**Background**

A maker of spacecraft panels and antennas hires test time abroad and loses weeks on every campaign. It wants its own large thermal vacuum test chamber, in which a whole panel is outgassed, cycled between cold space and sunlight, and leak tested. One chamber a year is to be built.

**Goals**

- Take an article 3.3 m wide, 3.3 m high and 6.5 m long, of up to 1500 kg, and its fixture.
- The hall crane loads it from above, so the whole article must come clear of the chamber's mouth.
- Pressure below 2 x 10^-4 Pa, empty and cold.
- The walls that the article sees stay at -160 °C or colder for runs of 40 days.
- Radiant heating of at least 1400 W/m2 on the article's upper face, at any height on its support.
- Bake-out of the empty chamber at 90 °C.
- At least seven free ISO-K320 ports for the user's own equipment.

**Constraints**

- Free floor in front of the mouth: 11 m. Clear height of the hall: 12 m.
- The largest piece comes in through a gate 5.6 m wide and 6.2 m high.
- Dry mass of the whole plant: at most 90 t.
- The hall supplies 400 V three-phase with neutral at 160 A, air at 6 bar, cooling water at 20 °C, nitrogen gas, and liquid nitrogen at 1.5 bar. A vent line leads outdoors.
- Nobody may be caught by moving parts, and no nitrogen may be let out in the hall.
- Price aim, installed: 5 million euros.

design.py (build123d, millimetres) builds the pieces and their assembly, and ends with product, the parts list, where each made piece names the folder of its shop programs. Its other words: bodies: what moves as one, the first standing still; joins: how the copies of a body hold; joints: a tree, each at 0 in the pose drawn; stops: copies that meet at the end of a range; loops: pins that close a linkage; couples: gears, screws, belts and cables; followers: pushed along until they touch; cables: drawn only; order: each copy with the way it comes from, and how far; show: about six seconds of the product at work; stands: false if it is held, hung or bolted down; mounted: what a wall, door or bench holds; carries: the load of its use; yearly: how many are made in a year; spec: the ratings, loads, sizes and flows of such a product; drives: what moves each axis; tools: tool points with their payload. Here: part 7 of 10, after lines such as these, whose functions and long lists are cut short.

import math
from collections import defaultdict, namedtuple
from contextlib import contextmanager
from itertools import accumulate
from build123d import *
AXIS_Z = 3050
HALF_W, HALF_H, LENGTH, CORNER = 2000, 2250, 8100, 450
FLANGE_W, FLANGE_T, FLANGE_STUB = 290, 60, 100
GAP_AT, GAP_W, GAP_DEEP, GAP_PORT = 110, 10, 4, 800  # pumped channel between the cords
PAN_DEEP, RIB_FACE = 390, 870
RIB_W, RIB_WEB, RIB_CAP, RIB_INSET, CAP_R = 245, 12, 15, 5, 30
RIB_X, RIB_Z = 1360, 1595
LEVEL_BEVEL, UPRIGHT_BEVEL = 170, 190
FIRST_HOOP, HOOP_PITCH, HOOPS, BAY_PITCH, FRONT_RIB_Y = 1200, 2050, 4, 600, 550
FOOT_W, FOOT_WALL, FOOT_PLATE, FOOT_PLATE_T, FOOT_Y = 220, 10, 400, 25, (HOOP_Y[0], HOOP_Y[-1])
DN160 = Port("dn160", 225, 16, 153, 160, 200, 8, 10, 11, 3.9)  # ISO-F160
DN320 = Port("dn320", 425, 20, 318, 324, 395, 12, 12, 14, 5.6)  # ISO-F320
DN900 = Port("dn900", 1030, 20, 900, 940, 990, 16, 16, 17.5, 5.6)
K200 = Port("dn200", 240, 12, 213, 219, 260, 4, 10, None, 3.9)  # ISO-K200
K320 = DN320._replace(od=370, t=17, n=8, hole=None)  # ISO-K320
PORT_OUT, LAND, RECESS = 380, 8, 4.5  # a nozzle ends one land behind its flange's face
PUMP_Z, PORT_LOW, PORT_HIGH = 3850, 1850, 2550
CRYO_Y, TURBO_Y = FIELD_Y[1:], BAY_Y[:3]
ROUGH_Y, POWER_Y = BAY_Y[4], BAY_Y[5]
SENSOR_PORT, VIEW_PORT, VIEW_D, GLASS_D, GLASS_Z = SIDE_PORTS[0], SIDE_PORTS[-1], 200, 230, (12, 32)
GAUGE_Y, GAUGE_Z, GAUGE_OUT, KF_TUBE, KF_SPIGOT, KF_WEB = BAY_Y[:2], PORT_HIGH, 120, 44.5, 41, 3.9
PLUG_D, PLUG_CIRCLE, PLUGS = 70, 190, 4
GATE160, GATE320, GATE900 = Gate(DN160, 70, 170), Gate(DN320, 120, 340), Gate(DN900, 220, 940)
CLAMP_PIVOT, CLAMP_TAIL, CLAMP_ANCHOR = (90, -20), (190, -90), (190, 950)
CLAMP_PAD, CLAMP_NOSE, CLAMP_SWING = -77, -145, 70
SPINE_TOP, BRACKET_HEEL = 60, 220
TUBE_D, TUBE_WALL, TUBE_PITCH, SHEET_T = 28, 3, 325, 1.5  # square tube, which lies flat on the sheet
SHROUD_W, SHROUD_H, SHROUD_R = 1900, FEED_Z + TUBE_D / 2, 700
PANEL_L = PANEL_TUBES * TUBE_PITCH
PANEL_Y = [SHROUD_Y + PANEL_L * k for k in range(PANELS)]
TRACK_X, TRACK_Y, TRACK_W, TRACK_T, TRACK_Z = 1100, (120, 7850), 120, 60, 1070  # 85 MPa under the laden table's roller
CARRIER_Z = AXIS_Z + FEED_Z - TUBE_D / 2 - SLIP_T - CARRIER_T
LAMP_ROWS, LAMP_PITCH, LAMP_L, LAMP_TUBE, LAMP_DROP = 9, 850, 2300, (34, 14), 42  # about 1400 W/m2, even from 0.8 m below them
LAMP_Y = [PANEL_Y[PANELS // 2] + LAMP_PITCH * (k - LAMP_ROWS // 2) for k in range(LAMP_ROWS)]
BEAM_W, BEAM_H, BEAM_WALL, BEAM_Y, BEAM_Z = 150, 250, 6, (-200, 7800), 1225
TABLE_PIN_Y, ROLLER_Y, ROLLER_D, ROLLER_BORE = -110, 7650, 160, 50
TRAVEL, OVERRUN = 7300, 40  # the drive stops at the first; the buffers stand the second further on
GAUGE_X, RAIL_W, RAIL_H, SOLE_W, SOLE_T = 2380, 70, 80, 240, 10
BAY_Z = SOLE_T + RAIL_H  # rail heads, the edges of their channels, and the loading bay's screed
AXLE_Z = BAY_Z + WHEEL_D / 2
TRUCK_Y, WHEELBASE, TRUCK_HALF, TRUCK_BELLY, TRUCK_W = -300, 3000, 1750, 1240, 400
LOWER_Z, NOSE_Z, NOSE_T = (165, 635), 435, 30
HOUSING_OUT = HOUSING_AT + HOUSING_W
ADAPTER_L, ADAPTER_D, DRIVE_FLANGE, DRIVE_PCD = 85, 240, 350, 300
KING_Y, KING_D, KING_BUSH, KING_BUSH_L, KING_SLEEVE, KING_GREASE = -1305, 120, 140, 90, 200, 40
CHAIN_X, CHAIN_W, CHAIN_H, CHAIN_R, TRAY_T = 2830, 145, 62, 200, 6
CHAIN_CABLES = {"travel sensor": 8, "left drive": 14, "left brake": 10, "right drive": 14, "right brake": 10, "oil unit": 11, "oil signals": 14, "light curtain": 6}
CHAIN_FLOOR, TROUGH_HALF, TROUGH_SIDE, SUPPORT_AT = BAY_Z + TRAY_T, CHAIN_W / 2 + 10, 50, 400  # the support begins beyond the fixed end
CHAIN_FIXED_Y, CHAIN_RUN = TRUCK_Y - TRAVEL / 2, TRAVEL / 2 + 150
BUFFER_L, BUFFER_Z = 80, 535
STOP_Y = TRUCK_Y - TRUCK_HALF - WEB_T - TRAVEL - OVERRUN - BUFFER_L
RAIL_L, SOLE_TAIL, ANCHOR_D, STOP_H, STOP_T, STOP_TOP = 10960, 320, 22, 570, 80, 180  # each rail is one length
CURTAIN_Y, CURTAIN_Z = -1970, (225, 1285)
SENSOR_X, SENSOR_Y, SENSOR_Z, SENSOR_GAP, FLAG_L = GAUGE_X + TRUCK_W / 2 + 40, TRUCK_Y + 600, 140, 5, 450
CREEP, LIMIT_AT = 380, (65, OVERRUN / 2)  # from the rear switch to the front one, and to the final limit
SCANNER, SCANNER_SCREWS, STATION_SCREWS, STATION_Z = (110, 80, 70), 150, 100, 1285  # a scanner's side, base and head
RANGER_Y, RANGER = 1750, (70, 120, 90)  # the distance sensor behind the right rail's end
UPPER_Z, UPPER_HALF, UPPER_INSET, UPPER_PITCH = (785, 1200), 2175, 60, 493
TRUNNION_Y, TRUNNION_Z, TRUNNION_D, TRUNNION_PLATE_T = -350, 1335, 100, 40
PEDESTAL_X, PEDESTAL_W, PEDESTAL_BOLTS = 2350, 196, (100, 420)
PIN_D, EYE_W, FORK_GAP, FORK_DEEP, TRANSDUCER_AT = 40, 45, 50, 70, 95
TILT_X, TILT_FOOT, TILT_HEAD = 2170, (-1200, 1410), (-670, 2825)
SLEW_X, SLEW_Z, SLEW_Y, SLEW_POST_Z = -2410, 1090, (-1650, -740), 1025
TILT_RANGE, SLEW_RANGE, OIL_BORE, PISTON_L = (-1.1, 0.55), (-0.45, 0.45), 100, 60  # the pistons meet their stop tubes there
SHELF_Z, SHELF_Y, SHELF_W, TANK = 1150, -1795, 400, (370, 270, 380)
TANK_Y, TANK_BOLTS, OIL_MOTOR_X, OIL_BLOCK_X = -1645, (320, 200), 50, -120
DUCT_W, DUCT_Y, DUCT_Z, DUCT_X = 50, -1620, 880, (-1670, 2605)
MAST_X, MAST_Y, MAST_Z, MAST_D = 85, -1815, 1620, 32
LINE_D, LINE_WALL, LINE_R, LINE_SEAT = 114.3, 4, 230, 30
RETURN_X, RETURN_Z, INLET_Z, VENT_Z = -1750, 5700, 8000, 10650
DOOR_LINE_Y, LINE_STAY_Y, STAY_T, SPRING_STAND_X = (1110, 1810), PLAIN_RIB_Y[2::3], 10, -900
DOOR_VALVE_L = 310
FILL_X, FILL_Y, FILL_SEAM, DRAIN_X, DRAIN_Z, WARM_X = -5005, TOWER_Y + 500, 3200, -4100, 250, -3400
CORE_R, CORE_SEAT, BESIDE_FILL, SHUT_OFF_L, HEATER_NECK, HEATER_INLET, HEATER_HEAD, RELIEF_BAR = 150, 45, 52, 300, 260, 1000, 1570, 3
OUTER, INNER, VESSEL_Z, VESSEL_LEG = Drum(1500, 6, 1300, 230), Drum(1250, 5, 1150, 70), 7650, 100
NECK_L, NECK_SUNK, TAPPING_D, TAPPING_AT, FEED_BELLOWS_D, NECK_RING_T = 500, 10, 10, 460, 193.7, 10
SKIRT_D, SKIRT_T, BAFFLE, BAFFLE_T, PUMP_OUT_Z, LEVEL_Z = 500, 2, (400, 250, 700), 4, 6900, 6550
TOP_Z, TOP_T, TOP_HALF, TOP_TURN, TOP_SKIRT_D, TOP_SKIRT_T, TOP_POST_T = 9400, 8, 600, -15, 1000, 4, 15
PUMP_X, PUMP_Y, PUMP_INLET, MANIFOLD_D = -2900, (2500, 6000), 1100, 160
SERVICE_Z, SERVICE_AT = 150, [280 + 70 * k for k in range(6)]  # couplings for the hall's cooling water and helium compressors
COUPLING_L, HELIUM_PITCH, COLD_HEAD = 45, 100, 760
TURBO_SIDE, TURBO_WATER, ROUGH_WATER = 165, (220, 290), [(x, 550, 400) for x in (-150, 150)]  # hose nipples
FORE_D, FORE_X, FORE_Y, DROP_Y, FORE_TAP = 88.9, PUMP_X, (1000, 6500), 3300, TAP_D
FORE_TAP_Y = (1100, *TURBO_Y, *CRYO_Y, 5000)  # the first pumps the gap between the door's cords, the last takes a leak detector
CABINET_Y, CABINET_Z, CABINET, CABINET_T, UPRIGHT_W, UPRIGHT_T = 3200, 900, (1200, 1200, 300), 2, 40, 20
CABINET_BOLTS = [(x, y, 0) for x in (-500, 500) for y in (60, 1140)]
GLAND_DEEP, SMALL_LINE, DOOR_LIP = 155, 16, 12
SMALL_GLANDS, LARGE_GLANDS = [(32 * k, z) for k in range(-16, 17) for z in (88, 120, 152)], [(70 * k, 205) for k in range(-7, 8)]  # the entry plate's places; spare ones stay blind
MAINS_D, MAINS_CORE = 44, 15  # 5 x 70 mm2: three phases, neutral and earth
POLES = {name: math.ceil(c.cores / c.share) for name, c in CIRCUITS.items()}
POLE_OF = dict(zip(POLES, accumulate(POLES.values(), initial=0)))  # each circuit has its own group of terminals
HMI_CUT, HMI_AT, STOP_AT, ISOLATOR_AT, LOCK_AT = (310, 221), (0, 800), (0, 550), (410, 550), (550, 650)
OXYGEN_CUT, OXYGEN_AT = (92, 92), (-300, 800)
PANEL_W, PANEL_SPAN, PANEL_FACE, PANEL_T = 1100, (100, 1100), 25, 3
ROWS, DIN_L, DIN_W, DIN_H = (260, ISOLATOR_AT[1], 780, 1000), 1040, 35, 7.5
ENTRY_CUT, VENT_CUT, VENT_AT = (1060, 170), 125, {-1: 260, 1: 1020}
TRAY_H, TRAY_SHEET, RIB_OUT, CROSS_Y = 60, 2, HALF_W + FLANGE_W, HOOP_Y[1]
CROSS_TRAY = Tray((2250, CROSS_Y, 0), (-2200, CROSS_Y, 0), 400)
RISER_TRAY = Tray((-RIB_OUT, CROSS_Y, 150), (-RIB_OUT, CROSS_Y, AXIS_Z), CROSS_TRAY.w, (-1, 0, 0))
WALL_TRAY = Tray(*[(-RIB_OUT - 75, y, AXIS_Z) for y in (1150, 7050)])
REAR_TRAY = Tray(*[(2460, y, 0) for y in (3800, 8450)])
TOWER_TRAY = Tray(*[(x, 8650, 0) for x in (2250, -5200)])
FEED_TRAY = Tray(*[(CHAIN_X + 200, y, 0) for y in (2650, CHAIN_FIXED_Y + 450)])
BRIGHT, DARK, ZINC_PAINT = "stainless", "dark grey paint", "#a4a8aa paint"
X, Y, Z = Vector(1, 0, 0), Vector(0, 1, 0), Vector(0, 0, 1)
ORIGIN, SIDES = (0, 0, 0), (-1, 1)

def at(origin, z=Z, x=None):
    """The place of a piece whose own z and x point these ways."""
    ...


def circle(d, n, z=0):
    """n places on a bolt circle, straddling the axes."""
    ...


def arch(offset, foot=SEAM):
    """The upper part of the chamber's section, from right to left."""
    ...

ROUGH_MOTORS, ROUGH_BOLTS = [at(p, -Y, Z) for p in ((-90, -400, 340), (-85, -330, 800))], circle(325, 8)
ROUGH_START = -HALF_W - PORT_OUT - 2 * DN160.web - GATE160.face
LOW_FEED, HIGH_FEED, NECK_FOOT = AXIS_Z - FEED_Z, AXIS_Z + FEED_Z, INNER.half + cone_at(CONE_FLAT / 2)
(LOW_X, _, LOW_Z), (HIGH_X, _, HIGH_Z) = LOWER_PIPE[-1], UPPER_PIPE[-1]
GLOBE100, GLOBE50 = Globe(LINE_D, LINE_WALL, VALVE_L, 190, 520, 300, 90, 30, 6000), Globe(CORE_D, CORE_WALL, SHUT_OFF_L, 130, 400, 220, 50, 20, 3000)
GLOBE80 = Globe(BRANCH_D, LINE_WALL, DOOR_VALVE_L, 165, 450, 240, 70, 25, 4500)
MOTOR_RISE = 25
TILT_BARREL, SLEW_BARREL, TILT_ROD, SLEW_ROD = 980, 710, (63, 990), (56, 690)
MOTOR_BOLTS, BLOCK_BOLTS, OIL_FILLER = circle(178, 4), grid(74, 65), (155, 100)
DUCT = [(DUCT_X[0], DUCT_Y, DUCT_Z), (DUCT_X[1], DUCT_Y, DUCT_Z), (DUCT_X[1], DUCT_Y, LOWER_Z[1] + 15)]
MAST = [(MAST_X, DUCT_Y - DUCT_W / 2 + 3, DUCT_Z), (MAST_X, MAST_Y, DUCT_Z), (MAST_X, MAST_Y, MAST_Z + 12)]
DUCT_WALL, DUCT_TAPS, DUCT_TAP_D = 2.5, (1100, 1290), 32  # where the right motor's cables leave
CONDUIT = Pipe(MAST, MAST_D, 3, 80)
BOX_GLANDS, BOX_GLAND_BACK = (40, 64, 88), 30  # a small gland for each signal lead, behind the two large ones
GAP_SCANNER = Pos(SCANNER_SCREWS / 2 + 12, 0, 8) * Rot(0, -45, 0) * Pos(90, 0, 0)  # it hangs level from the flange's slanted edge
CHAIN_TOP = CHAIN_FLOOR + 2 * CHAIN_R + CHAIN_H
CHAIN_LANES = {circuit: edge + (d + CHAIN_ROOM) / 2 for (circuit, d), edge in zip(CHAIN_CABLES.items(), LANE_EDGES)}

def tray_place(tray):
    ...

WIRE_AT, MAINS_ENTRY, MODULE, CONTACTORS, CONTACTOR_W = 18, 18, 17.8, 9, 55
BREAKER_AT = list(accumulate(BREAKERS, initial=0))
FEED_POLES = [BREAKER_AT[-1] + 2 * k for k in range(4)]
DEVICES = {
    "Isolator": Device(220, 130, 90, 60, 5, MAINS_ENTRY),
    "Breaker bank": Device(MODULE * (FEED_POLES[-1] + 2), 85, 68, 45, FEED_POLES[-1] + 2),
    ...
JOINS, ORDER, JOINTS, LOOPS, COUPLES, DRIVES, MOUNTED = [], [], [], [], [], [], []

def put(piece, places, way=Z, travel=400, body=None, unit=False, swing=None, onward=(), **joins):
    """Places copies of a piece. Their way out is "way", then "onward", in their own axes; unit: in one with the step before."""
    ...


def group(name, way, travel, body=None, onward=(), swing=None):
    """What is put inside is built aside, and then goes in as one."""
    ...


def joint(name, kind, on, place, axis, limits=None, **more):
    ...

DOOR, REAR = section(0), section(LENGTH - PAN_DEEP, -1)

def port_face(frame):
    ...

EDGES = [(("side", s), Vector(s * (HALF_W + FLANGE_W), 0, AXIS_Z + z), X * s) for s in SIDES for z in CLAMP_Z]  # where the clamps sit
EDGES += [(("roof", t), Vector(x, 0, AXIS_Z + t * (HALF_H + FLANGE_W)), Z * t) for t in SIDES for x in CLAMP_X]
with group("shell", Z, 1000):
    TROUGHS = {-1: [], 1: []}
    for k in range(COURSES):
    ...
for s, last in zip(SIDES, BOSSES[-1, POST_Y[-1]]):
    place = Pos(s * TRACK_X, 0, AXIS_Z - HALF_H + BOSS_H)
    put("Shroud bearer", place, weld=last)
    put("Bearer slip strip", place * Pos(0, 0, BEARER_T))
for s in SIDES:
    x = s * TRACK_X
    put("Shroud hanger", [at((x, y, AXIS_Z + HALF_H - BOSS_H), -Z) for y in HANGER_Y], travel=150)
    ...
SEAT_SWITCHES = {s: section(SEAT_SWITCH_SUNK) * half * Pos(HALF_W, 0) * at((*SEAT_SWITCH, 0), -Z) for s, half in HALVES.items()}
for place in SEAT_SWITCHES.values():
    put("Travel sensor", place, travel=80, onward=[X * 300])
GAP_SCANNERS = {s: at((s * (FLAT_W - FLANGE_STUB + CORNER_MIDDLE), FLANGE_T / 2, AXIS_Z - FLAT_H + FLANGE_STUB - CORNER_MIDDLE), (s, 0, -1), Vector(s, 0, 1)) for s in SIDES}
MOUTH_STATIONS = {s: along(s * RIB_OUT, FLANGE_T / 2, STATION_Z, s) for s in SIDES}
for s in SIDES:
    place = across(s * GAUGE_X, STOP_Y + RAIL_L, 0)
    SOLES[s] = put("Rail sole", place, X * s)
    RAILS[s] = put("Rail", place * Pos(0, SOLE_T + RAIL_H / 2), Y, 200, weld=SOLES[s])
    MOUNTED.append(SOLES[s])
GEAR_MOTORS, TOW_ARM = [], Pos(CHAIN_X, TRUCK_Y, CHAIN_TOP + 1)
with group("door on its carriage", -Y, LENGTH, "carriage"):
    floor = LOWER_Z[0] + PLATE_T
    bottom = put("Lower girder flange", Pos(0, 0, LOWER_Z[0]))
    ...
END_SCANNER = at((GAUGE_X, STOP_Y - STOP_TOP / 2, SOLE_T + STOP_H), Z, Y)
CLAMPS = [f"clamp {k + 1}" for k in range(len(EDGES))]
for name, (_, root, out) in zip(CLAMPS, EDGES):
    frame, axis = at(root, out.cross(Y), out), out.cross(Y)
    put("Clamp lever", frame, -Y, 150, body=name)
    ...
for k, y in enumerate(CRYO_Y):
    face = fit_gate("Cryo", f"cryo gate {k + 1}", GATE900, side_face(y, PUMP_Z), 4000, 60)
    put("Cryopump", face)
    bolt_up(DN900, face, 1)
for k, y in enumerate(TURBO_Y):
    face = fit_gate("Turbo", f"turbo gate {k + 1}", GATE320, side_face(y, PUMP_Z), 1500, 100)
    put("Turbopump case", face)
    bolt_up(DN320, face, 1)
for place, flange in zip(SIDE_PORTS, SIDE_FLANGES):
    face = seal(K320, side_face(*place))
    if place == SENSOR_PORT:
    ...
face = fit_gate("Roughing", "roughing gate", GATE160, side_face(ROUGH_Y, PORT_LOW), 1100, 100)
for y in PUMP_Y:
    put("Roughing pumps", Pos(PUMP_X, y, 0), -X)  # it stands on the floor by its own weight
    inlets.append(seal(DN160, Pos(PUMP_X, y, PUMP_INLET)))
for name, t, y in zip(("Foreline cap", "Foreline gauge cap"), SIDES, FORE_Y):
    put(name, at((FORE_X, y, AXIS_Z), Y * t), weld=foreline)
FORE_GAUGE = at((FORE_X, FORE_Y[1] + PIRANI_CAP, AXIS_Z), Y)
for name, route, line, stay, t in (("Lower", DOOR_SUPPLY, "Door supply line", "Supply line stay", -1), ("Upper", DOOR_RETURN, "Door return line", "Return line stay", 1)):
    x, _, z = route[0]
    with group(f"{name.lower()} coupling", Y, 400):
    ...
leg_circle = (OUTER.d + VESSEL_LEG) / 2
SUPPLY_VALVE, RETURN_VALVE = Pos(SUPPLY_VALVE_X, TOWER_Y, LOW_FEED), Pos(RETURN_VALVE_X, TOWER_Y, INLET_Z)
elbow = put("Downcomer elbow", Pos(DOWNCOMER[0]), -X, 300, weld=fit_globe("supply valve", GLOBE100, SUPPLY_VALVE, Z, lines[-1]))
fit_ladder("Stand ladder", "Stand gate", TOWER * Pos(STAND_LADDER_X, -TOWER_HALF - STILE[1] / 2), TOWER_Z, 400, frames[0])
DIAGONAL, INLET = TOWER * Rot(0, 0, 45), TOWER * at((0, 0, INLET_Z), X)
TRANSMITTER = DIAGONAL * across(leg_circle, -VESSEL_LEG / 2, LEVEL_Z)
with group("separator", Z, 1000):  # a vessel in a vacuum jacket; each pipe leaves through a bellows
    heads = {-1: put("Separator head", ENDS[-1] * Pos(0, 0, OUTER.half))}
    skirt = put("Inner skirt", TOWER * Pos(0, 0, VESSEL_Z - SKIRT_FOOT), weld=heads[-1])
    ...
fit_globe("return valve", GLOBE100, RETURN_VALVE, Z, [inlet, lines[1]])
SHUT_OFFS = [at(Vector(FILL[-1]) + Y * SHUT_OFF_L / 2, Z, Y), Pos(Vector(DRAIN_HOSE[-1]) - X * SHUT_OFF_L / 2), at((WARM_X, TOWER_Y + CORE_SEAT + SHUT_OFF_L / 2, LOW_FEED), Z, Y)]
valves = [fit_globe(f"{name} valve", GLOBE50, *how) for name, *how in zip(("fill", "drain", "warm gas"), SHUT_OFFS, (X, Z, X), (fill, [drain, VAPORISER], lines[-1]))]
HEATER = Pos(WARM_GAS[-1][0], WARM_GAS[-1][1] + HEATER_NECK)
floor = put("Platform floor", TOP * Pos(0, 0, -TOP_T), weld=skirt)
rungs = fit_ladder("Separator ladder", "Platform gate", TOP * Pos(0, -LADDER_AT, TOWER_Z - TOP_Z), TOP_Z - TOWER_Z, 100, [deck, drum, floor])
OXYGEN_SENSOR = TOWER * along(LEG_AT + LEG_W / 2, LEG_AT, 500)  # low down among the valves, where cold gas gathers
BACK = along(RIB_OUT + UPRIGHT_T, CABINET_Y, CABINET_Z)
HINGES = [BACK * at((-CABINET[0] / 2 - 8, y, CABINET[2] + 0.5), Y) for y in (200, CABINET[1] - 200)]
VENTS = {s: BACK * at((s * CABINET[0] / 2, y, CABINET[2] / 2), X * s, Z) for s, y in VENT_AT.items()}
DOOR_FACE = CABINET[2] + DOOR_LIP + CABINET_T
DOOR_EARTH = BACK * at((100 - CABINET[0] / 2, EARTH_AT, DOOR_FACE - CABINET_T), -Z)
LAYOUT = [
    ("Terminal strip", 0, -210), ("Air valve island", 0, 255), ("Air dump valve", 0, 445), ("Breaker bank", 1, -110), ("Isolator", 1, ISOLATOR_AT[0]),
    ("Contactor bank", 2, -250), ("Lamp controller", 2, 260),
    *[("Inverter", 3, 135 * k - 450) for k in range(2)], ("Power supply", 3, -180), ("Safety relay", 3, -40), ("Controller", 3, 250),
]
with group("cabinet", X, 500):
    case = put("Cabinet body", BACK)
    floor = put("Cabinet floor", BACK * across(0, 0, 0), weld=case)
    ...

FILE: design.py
put("Bolt m12x20", [BACK * Pos(x, y, CABINET_T) for x, y, _ in CABINET_BOLTS], travel=400)
LOCK_PLACE = BACK * Pos(*LOCK_AT, DOOR_FACE)
with group("cabinet door", Z, 60, "cabinet door", [X * 400], {"at": HINGES[0].position, "axis": -Z, "angle": 90}):  # it is hung open
    leaf = put("Cabinet door", BACK)
    put("Hinge socket half", HINGES, -X, weld=leaf)
    put("Earth stud", DOOR_EARTH, travel=30, weld=leaf)
    put("Cabinet seal", BACK * at((0, CABINET[1] / 2, DOOR_FACE - CABINET_T), -Z), glue=leaf)
    put("Touch panel", BACK * Pos(*HMI_AT, DOOR_FACE), snap=leaf)
    put("Oxygen monitor", BACK * Pos(*OXYGEN_AT, DOOR_FACE), snap=leaf)
    for name, p in (("Stop button", STOP_AT), ("Isolator handle", ISOLATOR_AT)):
        put(name, BACK * Pos(*p, DOOR_FACE), clamp=leaf)
    lock = [put("Lock housing", LOCK_PLACE, clamp=leaf), put("Lock plug", LOCK_PLACE, body="cabinet lock", unit=True)]
put("Lock cam", LOCK_PLACE, -Z, CABINET[2] / 2, body="cabinet lock", onward=[Y * (VENT_AT[1] - LOCK_AT[1]), X * 200, Z * 500])
put("Outlet filter", VENTS[1], travel=100, snap=case)
joint("cabinet door", "hinge", "frame", HINGES[0].position, -Z, [0, 194], holds_by="hand", after={"cabinet lock": 90})
joint("cabinet lock", "hinge", "cabinet door", LOCK_PLACE.position, X, [0, 90], holds_by=lock)

# ---- Main axes
OPEN_CLAMPS = {name: CLAMP_SWING for name in CLAMPS}
CLEAR = {**OPEN_CLAMPS, "travel": 400}
HITCH_RANGE = {"turn": [-1.5, 1.5], "tilt": [-0.55, 0.55], "lean": [-0.55, 0.55]}  # what the tow pin's play in its lugs allows; the second pin keeps the table from leaning
JOINTS[:0] = [
    {"name": "travel", "type": "slide", "on": "frame", "moves": "carriage", "at": (GAUGE_X, TRUCK_Y, BAY_Z), "axis": -Y, "range": [0, TRAVEL + OVERRUN], "after": OPEN_CLAMPS, "lifts_off": True},
    {"name": "slew", "type": "hinge", "on": "carriage", "moves": "upper frame", "at": (0, KING_Y, UPPER_Z[0]), "axis": Z, "range": SLEW_RANGE, "after": CLEAR},
    {"name": "tilt", "type": "hinge", "on": "upper frame", "moves": "door", "at": (0, TRUNNION_Y, TRUNNION_Z), "axis": X, "range": TILT_RANGE, "after": CLEAR},
    {"name": "table", "type": "ball", "on": "door", "moves": "table", "at": (-TRACK_X, TABLE_PIN_Y, BEAM_Z), "axis": X, "range": HITCH_RANGE},
]
DRIVES[:0] = [
    {"joint": "travel", "by": GEAR_MOTORS[0], "rated": 14000, "peak": 22000, "speed": 40, "brake": True},  # two gear motors of 1500 N m on wheels of 400
    {"joint": "slew", "by": SLEW_BY, "rated": 200000, "peak": 300000, "speed": 0.1, "brake": True},  # 86 kN of pull at 160 bar, on 2.41 m
    {"joint": "tilt", "by": TILT_CYLINDERS[0], "rated": 120000, "peak": 200000, "speed": 0.1, "brake": True},  # twice 76 kN of pull, on 0.82 m
]
GATES = {d["joint"]: j["range"][1] for d in DRIVES for j in JOINTS if j["name"] == d["joint"] and "gate" in d["joint"]}


# ======== Hoses and cables


def laid(points, r=120, body="frame"):
    """Straight runs between corners of this radius."""
    points = [Vector(p) for p in points]
    through = []
    for k, (a, b) in enumerate(zip(points, points[1:])):
        way, lead = (b - a).normalized(), min(r, 0.45 * (b - a).length)
        through += [[body, a + way * lead * (k > 0), way], [body, b - way * lead * (k < len(points) - 2), way]]
    return through


def cable(d, finish, *through):
    CABLES.append({"d": d, "finish": finish, "through": [[body, Vector(p), Vector(way).normalized()] for body, p, way in through]})


def lay(d, finish, *points, r=120):
    cable(d, finish, *laid(points, r))


def terminal(name, n, pole, s):
    """A wire entry of the nth device of a name, above (s = 1) or below it."""
    row, x = [(row, x) for other, row, x in LAYOUT if other == name][n]
    size = DEVICES[name]
    seat = 0 if name == "Terminal strip" else size.high / 2 - 8
    return Vector(x + size.w * ((pole + 0.5) / size.poles - 0.5), ROWS[row] + s * seat, PANEL_FACE + DIN_H + WIRE_AT), s


def through_gland(x, d, z):
    """Each line takes the free gland nearest to x for itself, and goes down through it to height z."""
    place = min((p for p in (LARGE_GLANDS if d > SMALL_LINE else SMALL_GLANDS) if p not in GLANDS), key=lambda p: abs(p[0] - x))
    GLANDS[place] = d
    return [(BACK * Pos(place[0], y, place[1])).position for y in (90, -40, z - CABINET_Z)]


def from_cabinet(circuit, d, z):
    """From the next of the circuit's terminals or air ports, and out of the cabinet down to height z."""
    k = int(next_lane(circuit, 1))
    name, pole = {"air": ("Air valve island", k), "air main": ("Air dump valve", 0)}.get(circuit) or ("Terminal strip", POLE_OF[circuit] + k % POLES[circuit])
    start, _ = terminal(name, 0, pole, -1)
    return [(BACK * Pos(p)).position for p in (start, (start.X, 170, start.Z))] + through_gland(start.X, d, z)


def next_lane(way, d):
    """Cables lie side by side, in the order in which they are laid."""
    TAKEN[way] += d
    return TAKEN[way] - d / 2


def tray_lane(tray, d, branch=0):
    """Where a cable lies just before it enters a tray."""
    return (tray_place(tray) * Pos(2 * TRAY_SHEET - tray.w / 2 + next_lane((tray, branch), d), TRAY_SHEET + d / 2, -130)).position


def up_the_riser(circuit, d, z):
    """Across under the shell, and up the pump wall to height z."""
    entry = tray_lane(CROSS_TRAY, d)
    return [*from_cabinet(circuit, d, 600), entry, *[Vector(RISER_X, entry.Y, high) for high in (entry.Z, z)]]


def along_the_wall(circuit, d, y, z):
    """Up the riser, along the wall tray as far as y, and out of it to height z."""
    s = math.copysign(1, y - CROSS_Y)
    x, _, floor = tray_lane(WALL_TRAY, d, s)
    return [*up_the_riser(circuit, d, AXIS_Z + 80), (x, CROSS_Y + s * (RISER_TRAY.w / 2 + 95), floor), (x, y, floor), (x, y, z)]


def along_left_rib(circuit, d, y):
    """Out of the riser, and clipped to the lower stringer as far as y."""
    s, x, z = math.copysign(1, y - CROSS_Y), -RIB_OUT - d / 2, AXIS_Z - RIB_Z + next_lane("left rib", d)
    run = up_the_riser(circuit, d, z - 250)
    return [*run, (RISER_X - TRAY_H, run[-1].Y, z - 100), (RISER_X - TRAY_H, CROSS_Y + s * (RISER_TRAY.w / 2 + 75), z), (x, CROSS_Y + s * (RISER_TRAY.w / 2 + 275), z), (x, y, z)]


def along_right_rib(circuit, d, y):
    """Up beside the cabinet, and clipped to the lower stringer as far as y."""
    s = math.copysign(1, y - CABINET_Y)
    lane = next_lane(("right rib", s), d)
    x, beside, z = RIB_OUT + d / 2, CABINET_Y + s * (CABINET[0] / 2 + 30 + lane), AXIS_Z - RIB_Z - lane
    return [*from_cabinet(circuit, d, 700), (x, beside, 700), (x, beside, z), (x, y, z)]


def to_the_rear(circuit, d, y):
    entry = tray_lane(REAR_TRAY, d)
    return [*from_cabinet(circuit, d, 600), entry, Vector(entry.X, y, entry.Z)]


def to_the_tower(circuit, d, x, y):
    """Round behind the shell, out of the tower tray at x, and over the floor to y."""
    _, lane, z = tray_lane(TOWER_TRAY, d)
    clear, over = TOWER_TRAY.start[1] + TOWER_TRAY.w, 2 * TRAY_H
    onward = [(x, clear, over), (x, clear + 150, d / 2), (x, y, d / 2)] if y > clear + 300 else [(x, y, over)]
    return [*to_the_rear(circuit, d, lane), (x + 250, lane, z), (x + 100, lane, over), *onward]


# Supplies: 400 V three-phase with neutral and earth, 160 A, from the hall straight to the isolator's terminals; 230 V between each phase and that neutral;
# 24 V 20 A from the cabinet's supply; air at 6 bar from the hall to the dump valve.
# The hall's cooling water and helium compressors are joined on at the service couplings, its liquid nitrogen at the fill valve, and its nitrogen gas at the heater.
# All nitrogen, the drained liquid too, leaves as gas by the vent line, which the hall leads outdoors. Only the relief valve has a pipe of its own, which still needs a way outdoors.
# Travel: two inverters feed the gear motors (0.37 kW, 4 cores each), and the safety relay their 24 V brakes (3 cores each), through the feed tray, the drag chain and the duct.
# Oil unit: a contactor feeds the pump (1.5 kW, 4 cores). A screened 24 V cable of its own serves seven solenoids (8 cores), the level switch (2), three transducers (5)
# and the carriage's two stop stations (6). Both go through the drag chain, duct, conduit and junction box.
# Light curtain and final limit (safety relay), and the two travel switches (inputs): the same chain.
# Roughing sets (2 x 15 kW), cold heads (2 x 0.3 kW) and turbopumps (3 x 1.2 kW at 230 V: phase, neutral and earth): a breaker and a contactor each.
# Each turbopump has a signal cable to the controller for start, speed and fault, and each cryopump one for its two temperatures and its gauge (8 cores each).
# Foreline valves: 24 V outputs. Foreline gauge: analogue input. All by the cross, riser and wall trays.
# A backing valve opens only under 100 Pa in the foreline, and a gate only under 5 Pa in the chamber, with its pump at speed or under 20 K.
# Gas heater (18 kW): contactor. Level transmitter: analogue input. Oxygen sensor at the valves: the oxygen monitor. All by the rear and tower trays.
# While the lamps burn, the controller holds off the gas heater and one roughing set, whose inlet valve then shuts.
# Lamps (9 x 4 kW): phase controller, through the power feedthrough, only under 0.1 Pa. Gauges and thermocouples: analogue inputs. Vent valve, air valve island, filter fan: 24 V outputs.
# The thirteen air valves work the clamps, six gates and six nitrogen valves. The supply and door valves get air only while both seat switches see the door and the clamps are shut.
# The clamps close only if both seat switches see the door; it travels only if the gauges read air pressure, every clamp is open and the door valve reports shut.
# From the closing of the clamps until they open, the travel brakes are lifted and the float valve is open: vacuum draws the door its last 2 mm, and the carriage rolls after it.
# Guards (safety relay): two scanners under the mouth watch the whole gap between door and shell, and a third on the end stop the way ahead, each out to 1200 beside the carriage.
# The position sensor gives the safety relay the carriage's place, and the relay selects the scanners' fields by it, in 74 steps of 100: each ends 50 to 150 short of door and carriage.
# Over the last 150, at creep, the gap is too narrow for a body, and the fields beside the carriage stay on.
# Door and clamps move only while their key on the panel is held and all fields and the light curtain are clear.
# Once somebody has been in the gap, they start again only after the keys on both sides of the mouth, from where the inside is seen, have been turned.
# Five stop buttons (cabinet, both sides of the mouth, both arms of the carriage) cut the inverters, the oil pump, the lamps and the heater.
# The safety relay also feeds the solenoids of the clamps and the nitrogen valves, and the dump valve ahead of them. A broken field centres the clamps' 5/3 valve, and the levers stand.
# A stop button or the oxygen monitor also dumps that zone's air, and all six nitrogen valves spring shut. The gates have a zone of their own, which keeps its air.
CABLES, TAKEN, GLANDS = [], defaultdict(int), {}
HOSE, FLEX, AIR = "black rubber", "grey plastic", "grey plastic"
RISER_X = -RIB_OUT - TRAY_SHEET - TRAY_H / 2

# ---- On the carriage
ON_TOP, BLOCK_Z = UPPER_Z[1] + 12, SHELF_Z + TANK[2] + 22
PORT_WAY = TILT_WAY.cross(X)
for s, side, rise in zip(SIDES, ("left", "right"), (2050, 1940)):
    for k, reach in enumerate((130, TILT_BARREL - 130)):
        lane, port = -1300 + 30 * k, Vector(s * TILT_X, *TILT_FOOT) + TILT_WAY * reach + PORT_WAY * 80
        cable(20, HOSE, ("upper frame", (OIL_BLOCK_X + s * (10 + 22 * k), TANK_Y + 100, BLOCK_Z), Y),
              ("upper frame", (s * 200, -1440 + 30 * k, BLOCK_Z - 60 + 80 * k), (s, 0.3, -0.6)),
              ("upper frame", (s * (420 + 140 * k), lane, ON_TOP), X * s), ("upper frame", (s * (rise - 350 - 60 * k), lane, ON_TOP), X * s),
              ("upper frame", (s * (rise - 30 * k), -1010 + 30 * k, 1420), (s * (1 - 0.7 * k), 0.3, 1)), (f"{side} tilt barrel", port, X * s * 0.4 - PORT_WAY + Z * k))

for k, reach in enumerate((130, SLEW_BARREL - 130)):
    lane, y = -1370 + 30 * k, SLEW_Y[0] + reach
    cable(20, HOSE, ("upper frame", (OIL_BLOCK_X - 45, TANK_Y + 30 + 40 * k, BLOCK_Z), -X), ("upper frame", (-540, lane, ON_TOP), -X), ("upper frame", (-1600, lane, ON_TOP), -X),
          ("upper frame", (-2300, lane, ON_TOP + 25), -X), ("slew barrel", (SLEW_X - 230, y, SLEW_Z + 50), -Z), ("slew barrel", (SLEW_X - 77.5, y, SLEW_Z), X))

MOTOR_X, MOTOR_Y, MOTOR_Z = GAUGE_X - HOUSING_OUT - ADAPTER_L - 957, TRUCK_Y - WHEELBASE / 2 + 45, AXLE_Z + MOTOR_RISE + 90
TRUCK_SIDE, CHAIN_Z = GAUGE_X + TRUCK_W / 2 + 40, CHAIN_TOP - CHAIN_H / 2
DUCT_LANES = {"left drive": (15, 10), "left brake": (0, 10), "right drive": (15, -10), "right brake": (0, -10), "oil unit": (-15, 6.5), "oil signals": (-15, -6)}


def through_trunking(circuit, d, lane):
    """From the cabinet through the feed tray, and up out of it at its end."""
    x, floor = FEED_TRAY.start[0] - lane, TRAY_SHEET + d / 2
    return [*from_cabinet(circuit, d, 600), (x, FEED_TRAY.start[1] + 130, floor), (x, FEED_TRAY.end[1] - 30, floor), (x, FEED_TRAY.end[1] - 300, CHAIN_FLOOR + CHAIN_H / 2)]


def through_chain(circuit):
    """On round the drag chain as far as its bend's upper end."""
    lane = CHAIN_LANES[circuit]
    fixed = through_trunking(circuit, CHAIN_CABLES[circuit], lane)
    (x, _, low), chain, y, bend = fixed[-1], CHAIN_X + lane, CHAIN_FIXED_Y - 180 + lane, CHAIN_FIXED_Y + CHAIN_RUN + CHAIN_H / 2
    loop = [("frame", (chain, bend + CHAIN_R, CHAIN_Z - CHAIN_R), Z), ("frame", (chain, bend, CHAIN_Z), -Y)]
    return laid([*fixed, (x, y, low), (chain, y, low), (chain, bend, low)]) + loop


def off_the_chain(circuit):
    """Out of the moving end, and up over the support's side."""
    return [(CHAIN_X + CHAIN_LANES[circuit], y, z) for y, z in ((TRUCK_Y, CHAIN_Z), (-480, CHAIN_Z), (-650, CHAIN_TOP + 20))]


def through_duct(circuit, x):
    """Through the chain, along the truck and inside the duct as far as x."""
    a, b = DUCT_LANES[circuit]
    side, y, z = DUCT_X[1] + b, DUCT_Y + a, NOSE_Z + a
    low = laid([*off_the_chain(circuit), (side, -900, CHAIN_TOP + 20 + a), (side, -1250, z), (side, y, z), (side, y, 560)], body="carriage")
    return through_chain(circuit) + low + laid([(side, y, DUCT[-1][2] - 40), (side, y, DUCT_Z + b), (x, y, DUCT_Z + b)], 150, "upper frame")


for use, x, s in zip(("drive", "brake"), DUCT_TAPS, SIDES):  # the left pair is tied together
    d, lane = CHAIN_CABLES[f"left {use}"], DUCT_Y + DUCT_LANES[f"left {use}"][0]
    cable(d, FLEX, *through_duct(f"left {use}", DUCT_X[0]), ("carriage", (DUCT_X[0] - 50, lane, 760), (0.2, 0, -1)), ("carriage", (-1520, lane - 20, 400), (1, 0, -0.5)), ("carriage", (s * 8 - MOTOR_X, MOTOR_Y, MOTOR_Z), -Y))
    cable(d, FLEX, *through_duct(f"right {use}", x + 55), ("upper frame", (x, DUCT_Y, DUCT_Z - DUCT_W / 2), (-0.45, 0, -1)), ("carriage", (x - 10, DUCT_Y, 500), (-0.1, 0, -1)), ("carriage", (MOTOR_X + s * 20, MOTOR_Y, MOTOR_Z), -Y))
for circuit in ("oil unit", "oil signals"):
    b = DUCT_LANES[circuit][1]
    cable(CHAIN_CABLES[circuit], FLEX, *through_duct(circuit, MAST_X + 50), *laid([Vector(MAST[0]) + Z * b, (MAST_X, MAST_Y + b, DUCT_Z + b), (MAST_X, MAST_Y + b, MAST_Z + 69)], CONDUIT.r, "upper frame"))
GLAND_Y, GLAND_Z, LID_Z = MAST_Y + BOX_GLAND_BACK, MAST_Z - 28, SHELF_Z + TANK[2]
cable(14, HOSE, *laid([(MAST_X - 60, MAST_Y, GLAND_Z), (MAST_X - 60, MAST_Y, LID_Z), (OIL_MOTOR_X - 105, MAST_Y, LID_Z), (OIL_MOTOR_X - 105, MAST_Y, BLOCK_Z + 130), (OIL_MOTOR_X - 105, TANK_Y - 45, BLOCK_Z + 130)], 45, "upper frame"))
cable(12, HOSE, ("upper frame", (MAST_X + 60, MAST_Y, GLAND_Z), -Z), ("upper frame", (40, TANK_Y - 125, BLOCK_Z - 10), -X), ("upper frame", (OIL_BLOCK_X, TANK_Y - 88, BLOCK_Z + 80), Y))
cable(6, FLEX, *laid([(MAST_X + BOX_GLANDS[1], GLAND_Y, GLAND_Z), (MAST_X + BOX_GLANDS[1], GLAND_Y, LID_Z + 8), (OIL_FILLER[0], TANK_Y - OIL_FILLER[1] - 15, LID_Z + 8)], 20, "upper frame"))


def beside_the_hoses(s, k, lane, x, *onward):
    """From the junction box's kth small gland round the tank, and along the upper frame as far as x."""
    gland, beside, low = MAST_X + s * BOX_GLANDS[k], s * (TANK[0] / 2 + 20 + next_lane(("tank", s), 6)), UPPER_Z[1] + 3
    run = [(gland, GLAND_Y, GLAND_Z), (gland, GLAND_Y, GLAND_Z - 20), (gland, MAST_Y, LID_Z - 20), (gland, MAST_Y, low), (beside, MAST_Y, low), (beside, lane, low), (x, lane, low)]
    return laid([*run, *onward], 40, "upper frame")


for s, side in zip(SIDES, ("left", "right")):  # position transducers
    plug = Vector(s * TILT_X, *TILT_FOOT) + TILT_WAY * TRANSDUCER_AT + PORT_WAY * 80
    cable(6, HOSE, *beside_the_hoses(s, 0, -1250, s * (TILT_X - 450)), ("upper frame", (s * (TILT_X - 110), -1040, 1380), (s, 0.3, 1)), (f"{side} tilt barrel", plug, -PORT_WAY))
plug = Vector(SLEW_X - 77.5, SLEW_Y[0] + TRANSDUCER_AT, SLEW_Z)
cable(6, HOSE, *beside_the_hoses(-1, 1, -1386, -2300), ("slew barrel", plug + Vector(-150, 0, 50), -Z), ("slew barrel", plug, X))
for s, place in ARM_STATIONS.items():  # along the arm, inside the pedestal
    inside, entry = s * (PEDESTAL_X - 10), (place * Pos(s * 28, 0, 30)).position
    run = [(s * 2060, -740), (s * 2200, -620), (inside, -620), (inside, entry.Y)]
    cable(6, HOSE, *beside_the_hoses(s, 2, -1240, s * 1600, *[(x, y, UPPER_Z[1] + 3) for x, y in run], (inside, entry.Y, entry.Z), entry))
to_curtain = [(TRUCK_SIDE + 30, -920, CHAIN_TOP + 20), (TRUCK_SIDE + 30, -1300, 330), (TRUCK_SIDE + 30, CURTAIN_Y, 330)]
cable(CHAIN_CABLES["light curtain"], FLEX, *through_chain("light curtain"), *laid(off_the_chain("light curtain") + to_curtain, 60, "carriage"))
splitter = Vector(SENSOR_X, SENSOR_Y - CREEP - 100, AXLE_Z + 30)
to_sensors = [*off_the_chain("travel sensor"), (SENSOR_X, -650, CHAIN_TOP + 20), (SENSOR_X, -650, splitter.Z), splitter]
for k, (x, y) in enumerate([(0, 0), (0, -CREEP), LIMIT_AT]):
    lead = [(SENSOR_X + x, SENSOR_Y + y, z) for z in (splitter.Z, SENSOR_Z + 70)]
    run = laid([splitter, *lead], 60, "carriage") if k else through_chain("travel sensor") + laid(to_sensors + lead, 60, "carriage")
    cable(6 if k else CHAIN_CABLES["travel sensor"], FLEX, *run)

# ---- Scanners and the stop stations at the mouth
for s, along_rib in zip(SIDES, (along_left_rib, along_right_rib)):
    entry = (MOUTH_STATIONS[s] * Pos(s * 28, 0, 20)).position
    lay(6, FLEX, *along_rib("guards", 6, 200), (entry.X, 140, entry.Z), entry, r=40)
    entry, x = (GAP_SCANNERS[s] * GAP_SCANNER * Pos(0, 0, 30)).position + Y * SCANNER[0] / 2, s * (RIB_OUT + 3)
    lay(6, FLEX, *along_rib("guards", 6, 240), (x, 240, 1150), (entry.X, 180, entry.Z), entry, r=40)
entry, run = (END_SCANNER * Pos(0, -SCANNER[0] / 2, 40)).position, through_trunking("guards", 6, 8 - FEED_TRAY.w / 2)
x, behind, floor = run[-1][0], STOP_Y - SOLE_TAIL, BAY_Z + 3  # clipped to the screed, beside the chain's support
lay(6, FLEX, *run, (x, CHAIN_FIXED_Y - SUPPORT_AT, floor), (x, behind, floor), (entry.X + 80, behind, floor), (entry.X + 80, entry.Y - 60, floor), entry + X * 80, entry, r=60)
entry = Vector(GAUGE_X, RANGER_Y + RANGER[1] / 2, BUFFER_Z)
lay(6, FLEX, *from_cabinet("guards", 6, 600), (GAUGE_X, CABINET_Y - CABINET[0] / 2, 3), (GAUGE_X, entry.Y + 80, 3), entry + Y * 80, entry, r=60)

# ---- From the hall's switchboard and air main
mains, air = through_gland(ISOLATOR_AT[0], MAINS_D, MAINS_D / 2), from_cabinet("air main", SMALL_LINE, SMALL_LINE / 2)
for run, d, finish in ((mains, MAINS_D, HOSE), (air, SMALL_LINE, AIR)):
    lay(d, finish, *run, (CHAIN_X + 700, run[-1].Y, d / 2), r=6 * d)
for pole in range(DEVICES["Isolator"].poles):  # the five cores rise in front of the air valves
    end, _ = terminal("Isolator", 0, pole, -1)
    run = [(end.X, ROWS[0], LARGE_GLANDS[0][1] - 40), (end.X, end.Y - 80, end.Z), end]
    lay(MAINS_CORE, "black plastic", mains[0], *[(BACK * Pos(p)).position for p in run], r=60)

# ---- Gauges, seat switches, vent valve and clamps
for s, y in zip(SIDES, GAUGE_Y):  # up the rib between them
    out, rib = RIB_OUT + 120, y - s * (BAY_PITCH / 2 - 4)
    lay(7, FLEX, *along_right_rib("inputs", 7, rib), (RIB_OUT + 3.5, rib, GAUGE_Z), (out, rib + s * 150, GAUGE_Z), (out, y, GAUGE_Z), (HALF_W + GAUGE_OUT + 134, y, GAUGE_Z))
for s, place in SEAT_SWITCHES.items():
    back, plug = ((place * Pos(0, 0, z)).position for z in (300, 70))
    run = along_the_wall("inputs", 6, back.Y, AXIS_Z + RIB_W) if s < 0 else [*along_right_rib("inputs", 6, back.Y), (RIB_OUT + 3, back.Y, AXIS_Z - RIB_Z + RIB_W)]
    lay(6, FLEX, *run, (back.X, back.Y, run[-1][2] + 60), back, plug, r=60)  # under a clamp's spine
solenoid = (port_face(REAR) * Pos(0, 230, 105 + K200.web)).position
run, behind = along_right_rib("outputs", 7, LENGTH - PAN_DEEP + RIB_FACE - LEVEL_BEVEL + 2 * RIB_CAP), solenoid.X + 200
lay(7, FLEX, *run, *[(x, solenoid.Y, run[-1][2]) for x in (RIB_OUT - LEVEL_BEVEL, behind)], (behind, solenoid.Y, solenoid.Z + 120), solenoid + Z * 120, solenoid, r=60)
RING, RING_FEED = [3, 2, 1, 0, 8, 9, 10, 11, 4, 5, 6, 7, 15, 14, 13, 12], 8  # the clamps in turn round the flange, fed at lower right
for circuit, d, reach, side in (("air", 12, 115, 70), ("air", 12, 385, 70), ("inputs", 6, 250, 66.5)):  # air to close, air to open, reed switches
    y = CLAMP_ANCHOR[1] - reach
    ports = [[(f"{CLAMPS[k]} barrel", root + out * CLAMP_ANCHOR[0] + Y * y + out.cross(Y) * s * side, out.cross(Y)) for s in SIDES] for k in RING for _, root, out in [EDGES[k]]]
    first = ports[RING_FEED][0][1]
    cable(d, AIR, *laid([*along_right_rib(circuit, d, y), first - Z * 250, first])[:-1], ports[RING_FEED][0])
    for before, after in zip(ports, ports[1:]):
        (_, a, way), (_, b, onward) = before[1], after[0]
        corner = [("frame", (a + b) / 2 + (way - onward) * 240, way + onward)] if way.dot(onward) < 0.5 else []
        cable(d, AIR, before[1], *corner, after[0])

# ---- Lamps: 18 cores in one sheath as far as the feedthrough, then glass-fibre leads, in through the gap between two panels and lengthwise under the roof tubes
PINS_OUT, PINS_IN = (Vector(HALF_W + PORT_OUT + K200.web + K200.t + reach, POWER_Y, PORT_LOW) for reach in (75, -20))
lay(28, HOSE, *to_the_rear("lamps", 28, POWER_Y), PINS_OUT + X * 220, PINS_OUT)
LEAD_Y = [y + s * (LAMP_TUBE[0] - LAMP_TUBE[1]) / 2 for y in LAMP_Y for s in SIDES]
for y, (dy, dz, _) in zip(LEAD_Y, circle(50, len(LEAD_Y))):
    start, lane, gap, z = PINS_IN + Vector(0, dy, dz), next_lane("lamp leads", 3), PANEL_Y[-1], CARRIER_Z - LAMP_DROP
    behind, beside = SHROUD_W + 15 + lane, TRACK_X + 350 + lane
    lay(3, "white plastic", start, (behind, start.Y, start.Z), (behind, gap, AXIS_Z), (behind, gap, 4400), (beside, gap, z), (beside, y, z), (LAMP_L / 2, y, z), r=50)

# ---- Pumps and their valves
VALVE_FACE, AIR_Z, FORE_TOP, OVER_TRAY = -HALF_W - PORT_OUT - DN320.web, 4750, AXIS_Z + 176, AXIS_Z + 114
for end, y in zip(("front", "rear"), PUMP_Y):
    entry, x = tray_lane(CROSS_TRAY, 24), -RIB_OUT - 100
    screw, booster = ((Pos(PUMP_X, y) * place * Pos(180, -80, 205)).position for place in ROUGH_MOTORS)
    lay(24, HOSE, *from_cabinet(f"{end} roughing set", 24, 600), entry, (x, entry.Y, entry.Z), (x, screw.Y - 40, entry.Z), (x, screw.Y - 40, screw.Z), screw - Y * 40)
    lay(18, HOSE, screw + Y * 40, screw + Y * 40 + X * 160, booster + X * 160, booster)
for circuit, d, places, x, plug in (("turbopumps", 14, TURBO_Y, -2935, 220), ("cold heads", 14, CRYO_Y, -3300, 230), ("pump signals", 6, TURBO_Y, -2885, 220), ("pump signals", 6, CRYO_Y, -3265, 230)):
    for y in places:
        up = y - BAY_PITCH / 2 - (14 - d) * 2
        lay(d, HOSE, *along_the_wall(circuit, d, up, OVER_TRAY), (x, up, OVER_TRAY), (x, up, PUMP_Z), (x, y - plug, PUMP_Z))
plug = (FORE_GAUGE * Pos(0, 0, 90)).position
lay(6, FLEX, *along_the_wall("inputs", 6, plug.Y + 150, OVER_TRAY), (FORE_X, plug.Y + 150, OVER_TRAY), plug + Y * 150, plug)
for y in FORE_TAP_Y:
    lay(6, FLEX, *along_the_wall("outputs", 6, y, OVER_TRAY), (FORE_X + 130, y, OVER_TRAY))
for k in range(2):  # two air tubes to each gate, one at either end of its cylinder
    for y in TURBO_Y:
        x, z = VALVE_FACE - GATE320.face / 2, AIR_Z - 270 * k
        lay(8, AIR, *along_the_wall("air", 8, y - 240 - 10 * k, z), (x, y - 140, z), (x, y - 0.4 * GATE320.face, z))
    for y in CRYO_Y:
        z = AIR_Z + 850 * k
        lay(8, AIR, *along_the_wall("air", 8, y + 620, z), (VALVE_FACE - GATE900.face / 2 + 70, y + 620, z))
    x, y, z = ROUGH_START + DN160.web + GATE160.face / 2, ROUGH_Y - 200 - 10 * k, 2200 + 160 * k
    lay(8, AIR, *along_left_rib("air", 8, y), (-RIB_OUT - 4, y, z), (x, y + 60, z), (x, ROUGH_Y - 0.4 * GATE160.face, z))
for gate, places, (out, down) in ((GATE320, TURBO_Y, (270, 235)), (GATE900, CRYO_Y, (290, 530))):  # corrugated hoses DN40
    for y in places:
        cable(45, BRIGHT, ("frame", (FORE_X, y, FORE_TOP), Z), ("frame", (VALVE_FACE - gate.face - gate.port.web - out, y, PUMP_Z - down), Z))
GAP_Y, GAP_OUT = 260, FLANGE_W + SPINE_TOP + 6
to_foreline = [(-HALF_W - GAP_OUT, GAP_Y, FORE_TOP + 400), (FORE_X, GAP_Y, FORE_TOP + 400), (FORE_X, FORE_TAP_Y[0], FORE_TOP + 400), (FORE_X, FORE_TAP_Y[0], FORE_TOP)]
for s in SIDES:
    way_out = [(s * (HALF_W + offset), y, AXIS_Z + s * GAP_PORT) for offset, y in ((GAP_AT, FLANGE_T), (GAP_AT, GAP_Y), (GAP_OUT, GAP_Y))]
    lay(12, BRIGHT, *way_out, *[(x, GAP_Y, AXIS_Z + z) for x, z in arch(GAP_OUT)[1:-1] if s > 0], *to_foreline, r=50)
PLUG_X, LEAD_X = VALVE_FACE - K320.t, -(HALF_W + SHROUD_W) / 2
for (dy, dz, _), panel in zip(circle(PLUG_CIRCLE, PLUGS), PANEL_Y):  # thermocouples on the shroud's back; the spare pins serve the article
    y, z = SENSOR_PORT[0] + dy, SENSOR_PORT[1] + dz
    spot, down = panel + PANEL_L / 2 + TUBE_PITCH / 2, PLUG_X - 170 - dz / 4
    lay(3, "green plastic", (PLUG_X + 20, y, z), (LEAD_X, y, z), (LEAD_X, spot, z), (LEAD_X, spot, AXIS_Z), (-SHROUD_W - SHEET_T, spot, AXIS_Z), r=50)
    lay(7, FLEX, *along_left_rib("inputs", 7, y), (down, y, 1600), (down, y, z), (PLUG_X - 75, y, z))

# ---- Nitrogen valves, heater and level transmitter
for circuit, d, rise in (("air", 8, 100), ("inputs", 6, 60)):  # the door valve and its end switch
    port = Vector(LOW_X + GLOBE80.actuator / 2, DOOR_LINE_Y[1] + DOOR_VALVE_L / 2, LOW_FEED + GLOBE80.bonnet + rise)
    lay(d, AIR, *along_left_rib(circuit, d, port.Y + 120), port + X * 70, port, r=40)
for place, globe in [(SUPPLY_VALVE, GLOBE100)] + [(place, GLOBE50) for place in SHUT_OFFS]:
    beside, port = ((place * Pos(0, -reach, globe.bonnet + 100)).position for reach in (220, globe.actuator / 2))
    lay(8, AIR, *to_the_tower("air", 8, beside.X, beside.Y), beside, port)
port, y = (RETURN_VALVE * Pos(0, GLOBE100.actuator / 2, GLOBE100.bonnet + 100)).position, FILL_Y + BESIDE_FILL
lay(8, AIR, *to_the_tower("air", 8, FILL_X, y), (FILL_X, y, INLET_Z), port + Y * 120, port)  # up the fill line
plug, y = (TRANSMITTER * Pos(45, 0, 160)).position, FILL_Y - BESIDE_FILL
lay(7, FLEX, *to_the_tower("inputs", 7, FILL_X, y), (FILL_X, y, LEVEL_Z), (TRANSMITTER * Pos(160, 0, 160)).position, plug)
plug, beside = ((OXYGEN_SENSOR * Pos(0, 0, reach)).position for reach in (60, 250))
lay(6, FLEX, *to_the_tower("guards", 6, beside.X, beside.Y), beside, plug)
plug = (HEATER * Pos(HEATER_HEAD - 100, 0, LOW_FEED - 140)).position
lay(20, HOSE, *to_the_tower("heater", 20, plug.X, plug.Y), plug)
for t in SIDES:  # impulse tubes from under and over the liquid
    z, side = VESSEL_Z + t * (NECK_FOOT + TAPPING_AT), -VESSEL_LEG / 2 - 60
    level = TOP_Z + TAPPING_D / 2 if t > 0 else z + 100
    run = [(LINE_D / 2, 0, z), (200, 0, z), (200, 0, level), (leg_circle + 35, side, level), (leg_circle + 35, side, LEVEL_Z + 50 * t)]
    lay(TAPPING_D, BRIGHT, *[(DIAGONAL * Pos(p)).position for p in run], r=40)

# ---- Helium and cooling water
SERVICE_X, SERVICE_Y = RIB_X + FOOT_W / 2 - COUPLING_L, [FOOT_Y[-1] + y for y in SERVICE_AT]
HEAD_X, WATER_X, RISE_X, HOSE_Z = VALVE_FACE - GATE900.face - DN900.web - COLD_HEAD - COUPLING_L, -2515, -RIB_OUT - WALL_TRAY.w - 10, 13


def from_coupling(k, x):
    """From a service coupling over the floor under the shell as far as x."""
    y = SERVICE_Y[k]
    return [(SERVICE_X, y, SERVICE_Z), (SERVICE_X - 250, y, SERVICE_Z), (SERVICE_X - 800, y, HOSE_Z), (x, y, HOSE_Z)]


for k, y in enumerate(pump + s * HELIUM_PITCH / 2 for pump in CRYO_Y[::-1] for s in SIDES[::-1]):  # helium at 20 bar to each cold head, and back, in corrugated lines
    x = HEAD_X - 300 - 32 * k
    lay(26, BRIGHT, *from_coupling(2 + k, x), (x, y, HOSE_Z), (x, y, PUMP_Z), (HEAD_X, y, PUMP_Z), r=260)
for s, nipple, (dx, dy, z) in zip(SIDES, TURBO_WATER, ROUGH_WATER):  # out and back
    x = WATER_X + 15 * s
    lay(25, HOSE, *from_coupling(s < 0, x), (x, TURBO_Y[0], HOSE_Z), r=260)
    for end in (pump + dy + COUPLING_L for pump in PUMP_Y):
        tee = end + 130 - 15 * s
        lay(20, HOSE, (x, tee, HOSE_Z), (PUMP_X + dx, tee, HOSE_Z), (PUMP_X + dx, tee, z), (PUMP_X + dx, end, z))
    for pump in TURBO_Y:
        up, out = pump + BAY_PITCH / 2 + 40 + 10 * s, VALVE_FACE - GATE320.face - DN320.web - nipple
        behind_the_lines = [(-RIB_OUT - 30, up, HOSE_Z), (-RIB_OUT - 30, up, AXIS_Z - 600), (RISE_X, up, AXIS_Z - 150)]
        lay(16, HOSE, (x, pump, HOSE_Z), *behind_the_lines, (RISE_X, up, PUMP_Z - 300), (out, up, PUMP_Z - 300), (out, up, PUMP_Z), (out, pump + TURBO_SIDE + COUPLING_L, PUMP_Z))

# ---- Inside the cabinet


def wire(d, finish, start, end):
    """Level runs between the rows, joined by a loom up the plate's edge."""
    (a, s), (b, t) = terminal(*start), terminal(*end)
    lanes = [ROWS[0] - 110, *[(low + high) / 2 for low, high in zip(ROWS, ROWS[1:])], ROWS[-1] + 110]
    near, far = (min(lanes, key=lambda y: abs(y - p.Y - 60 * way)) for p, way in ((a, s), (b, t)))
    loom = [(math.copysign(DIN_L / 2 + 20, a.X + b.X), y) for y in (near, far) if near != far]
    cable(d, finish, *laid([(BACK * Pos(x, y, a.Z)).position for x, y in [(a.X, a.Y), (a.X, near), *loom, (b.X, far), (b.X, b.Y)]], max(25, 3 * d)))


def strip(circuit, k=0):
    """The inner side of the terminals from which the circuit's cables leave."""
    return "Terminal strip", 0, POLE_OF[circuit] + k, 1


POWER, CONTROL, EARTH = "black plastic", "blue plastic", "green plastic"
SWITCHED = [strip(circuit) for circuit in ("oil unit", "heater", "front roughing set", "rear roughing set")] + [strip(circuit, k) for circuit in ("cold heads", "turbopumps") for k in range(POLES[circuit])]
FEEDERS = [("Inverter", 0, 0, strip("left drive")), ("Inverter", 1, 0, strip("right drive")), ("Lamp controller", 0, 0, strip("lamps"))]  # device, copy, its first pole, load
FEEDERS += [("Contactor bank", 0, 3 * k, load) for k, load in enumerate(SWITCHED)]
STOPPED = [strip(circuit) for circuit in ("left drive", "right drive", "lamps", "oil unit", "heater")]
for pole, feed in enumerate(FEED_POLES):
    wire(MAINS_CORE, POWER, ("Isolator", 0, pole, 1), ("Breaker bank", 0, feed, 1))
wire(8, EARTH, ("Isolator", 0, len(FEED_POLES), 1), strip("earth"))
wire(6, POWER, ("Breaker bank", 0, 1, -1), ("Power supply", 0, 1, 1))
for k, (name, n, pole, load) in enumerate(FEEDERS):
    wire(6, POWER, ("Breaker bank", 0, BREAKER_AT[k + 1] + 1, -1), (name, n, pole + 1, 1))
    wire(6, POWER, (name, n, pole + 1, -1), load)
    wire(4, CONTROL, ("Controller", 0, 4 + 2 * k, -1), (name, n, pole + 2, 1))
    if load in STOPPED:
        wire(4, CONTROL, ("Safety relay", 0, 1, 1), (name, n, pole, 1))
wire(4, CONTROL, ("Power supply", 0, 3, -1), ("Safety relay", 0, 0, -1))
wire(4, CONTROL, ("Power supply", 0, 2, -1), ("Controller", 0, 0, -1))
wire(4, CONTROL, ("Controller", 0, 30, -1), ("Air valve island", 0, 2, 1))
wire(4, CONTROL, ("Safety relay", 0, 5, 1), ("Air valve island", 0, 0, 1))
wire(4, CONTROL, ("Safety relay", 0, 6, 1), ("Air dump valve", 0, 1, -1))
wire(4, CONTROL, ("Safety relay", 0, 8, 1), ("Controller", 0, 8, 1))
for outlet, zone in enumerate((12, 18)):  # to the gates' zone, and switched to that of the clamps and nitrogen valves
    wire(8, AIR, ("Air dump valve", 0, outlet, 1), ("Air valve island", 0, zone, 1))
for k, circuit in enumerate(("travel sensor", "inputs", "outputs", "pump signals")):
    wire(6, CONTROL, ("Controller", 0, 26 + 2 * k, 1), strip(circuit))
for k, circuit in enumerate(("left brake", "right brake", "oil signals")):
    wire(6, CONTROL, ("Safety relay", 0, 2 + k, 1) if "brake" in circuit else ("Controller", 0, 24, 1), strip(circuit))
for k, circuit in enumerate(("light curtain", "guards", "travel sensor", "oil signals")):
    wire(4, CONTROL, ("Safety relay", 0, 2 + k, -1), strip(circuit))
supply, fan = terminal("Power supply", 0, 0, -1)[0], Vector(65 - CABINET[0] / 2, VENT_AT[-1] + 55, CABINET[2] / 2 - 55)
cable(4, CONTROL, *laid([(BACK * Pos(p)).position for p in (supply, supply - Y * 50, (fan.X + 20, supply.Y - 50, supply.Z), fan + X * 20, fan)], 25))
TO_THE_DOOR = [(("Controller", 0, 2, 1), HMI_AT, 60), (("Safety relay", 0, 0, 1), STOP_AT, 50)]

TO_THE_DOOR += [(start, (OXYGEN_AT[0], OXYGEN_AT[1] + 15 * k), 60) for k, start in enumerate([("Controller", 0, 5, 1), ("Safety relay", 0, 10, 1), strip("guards", 6)])]
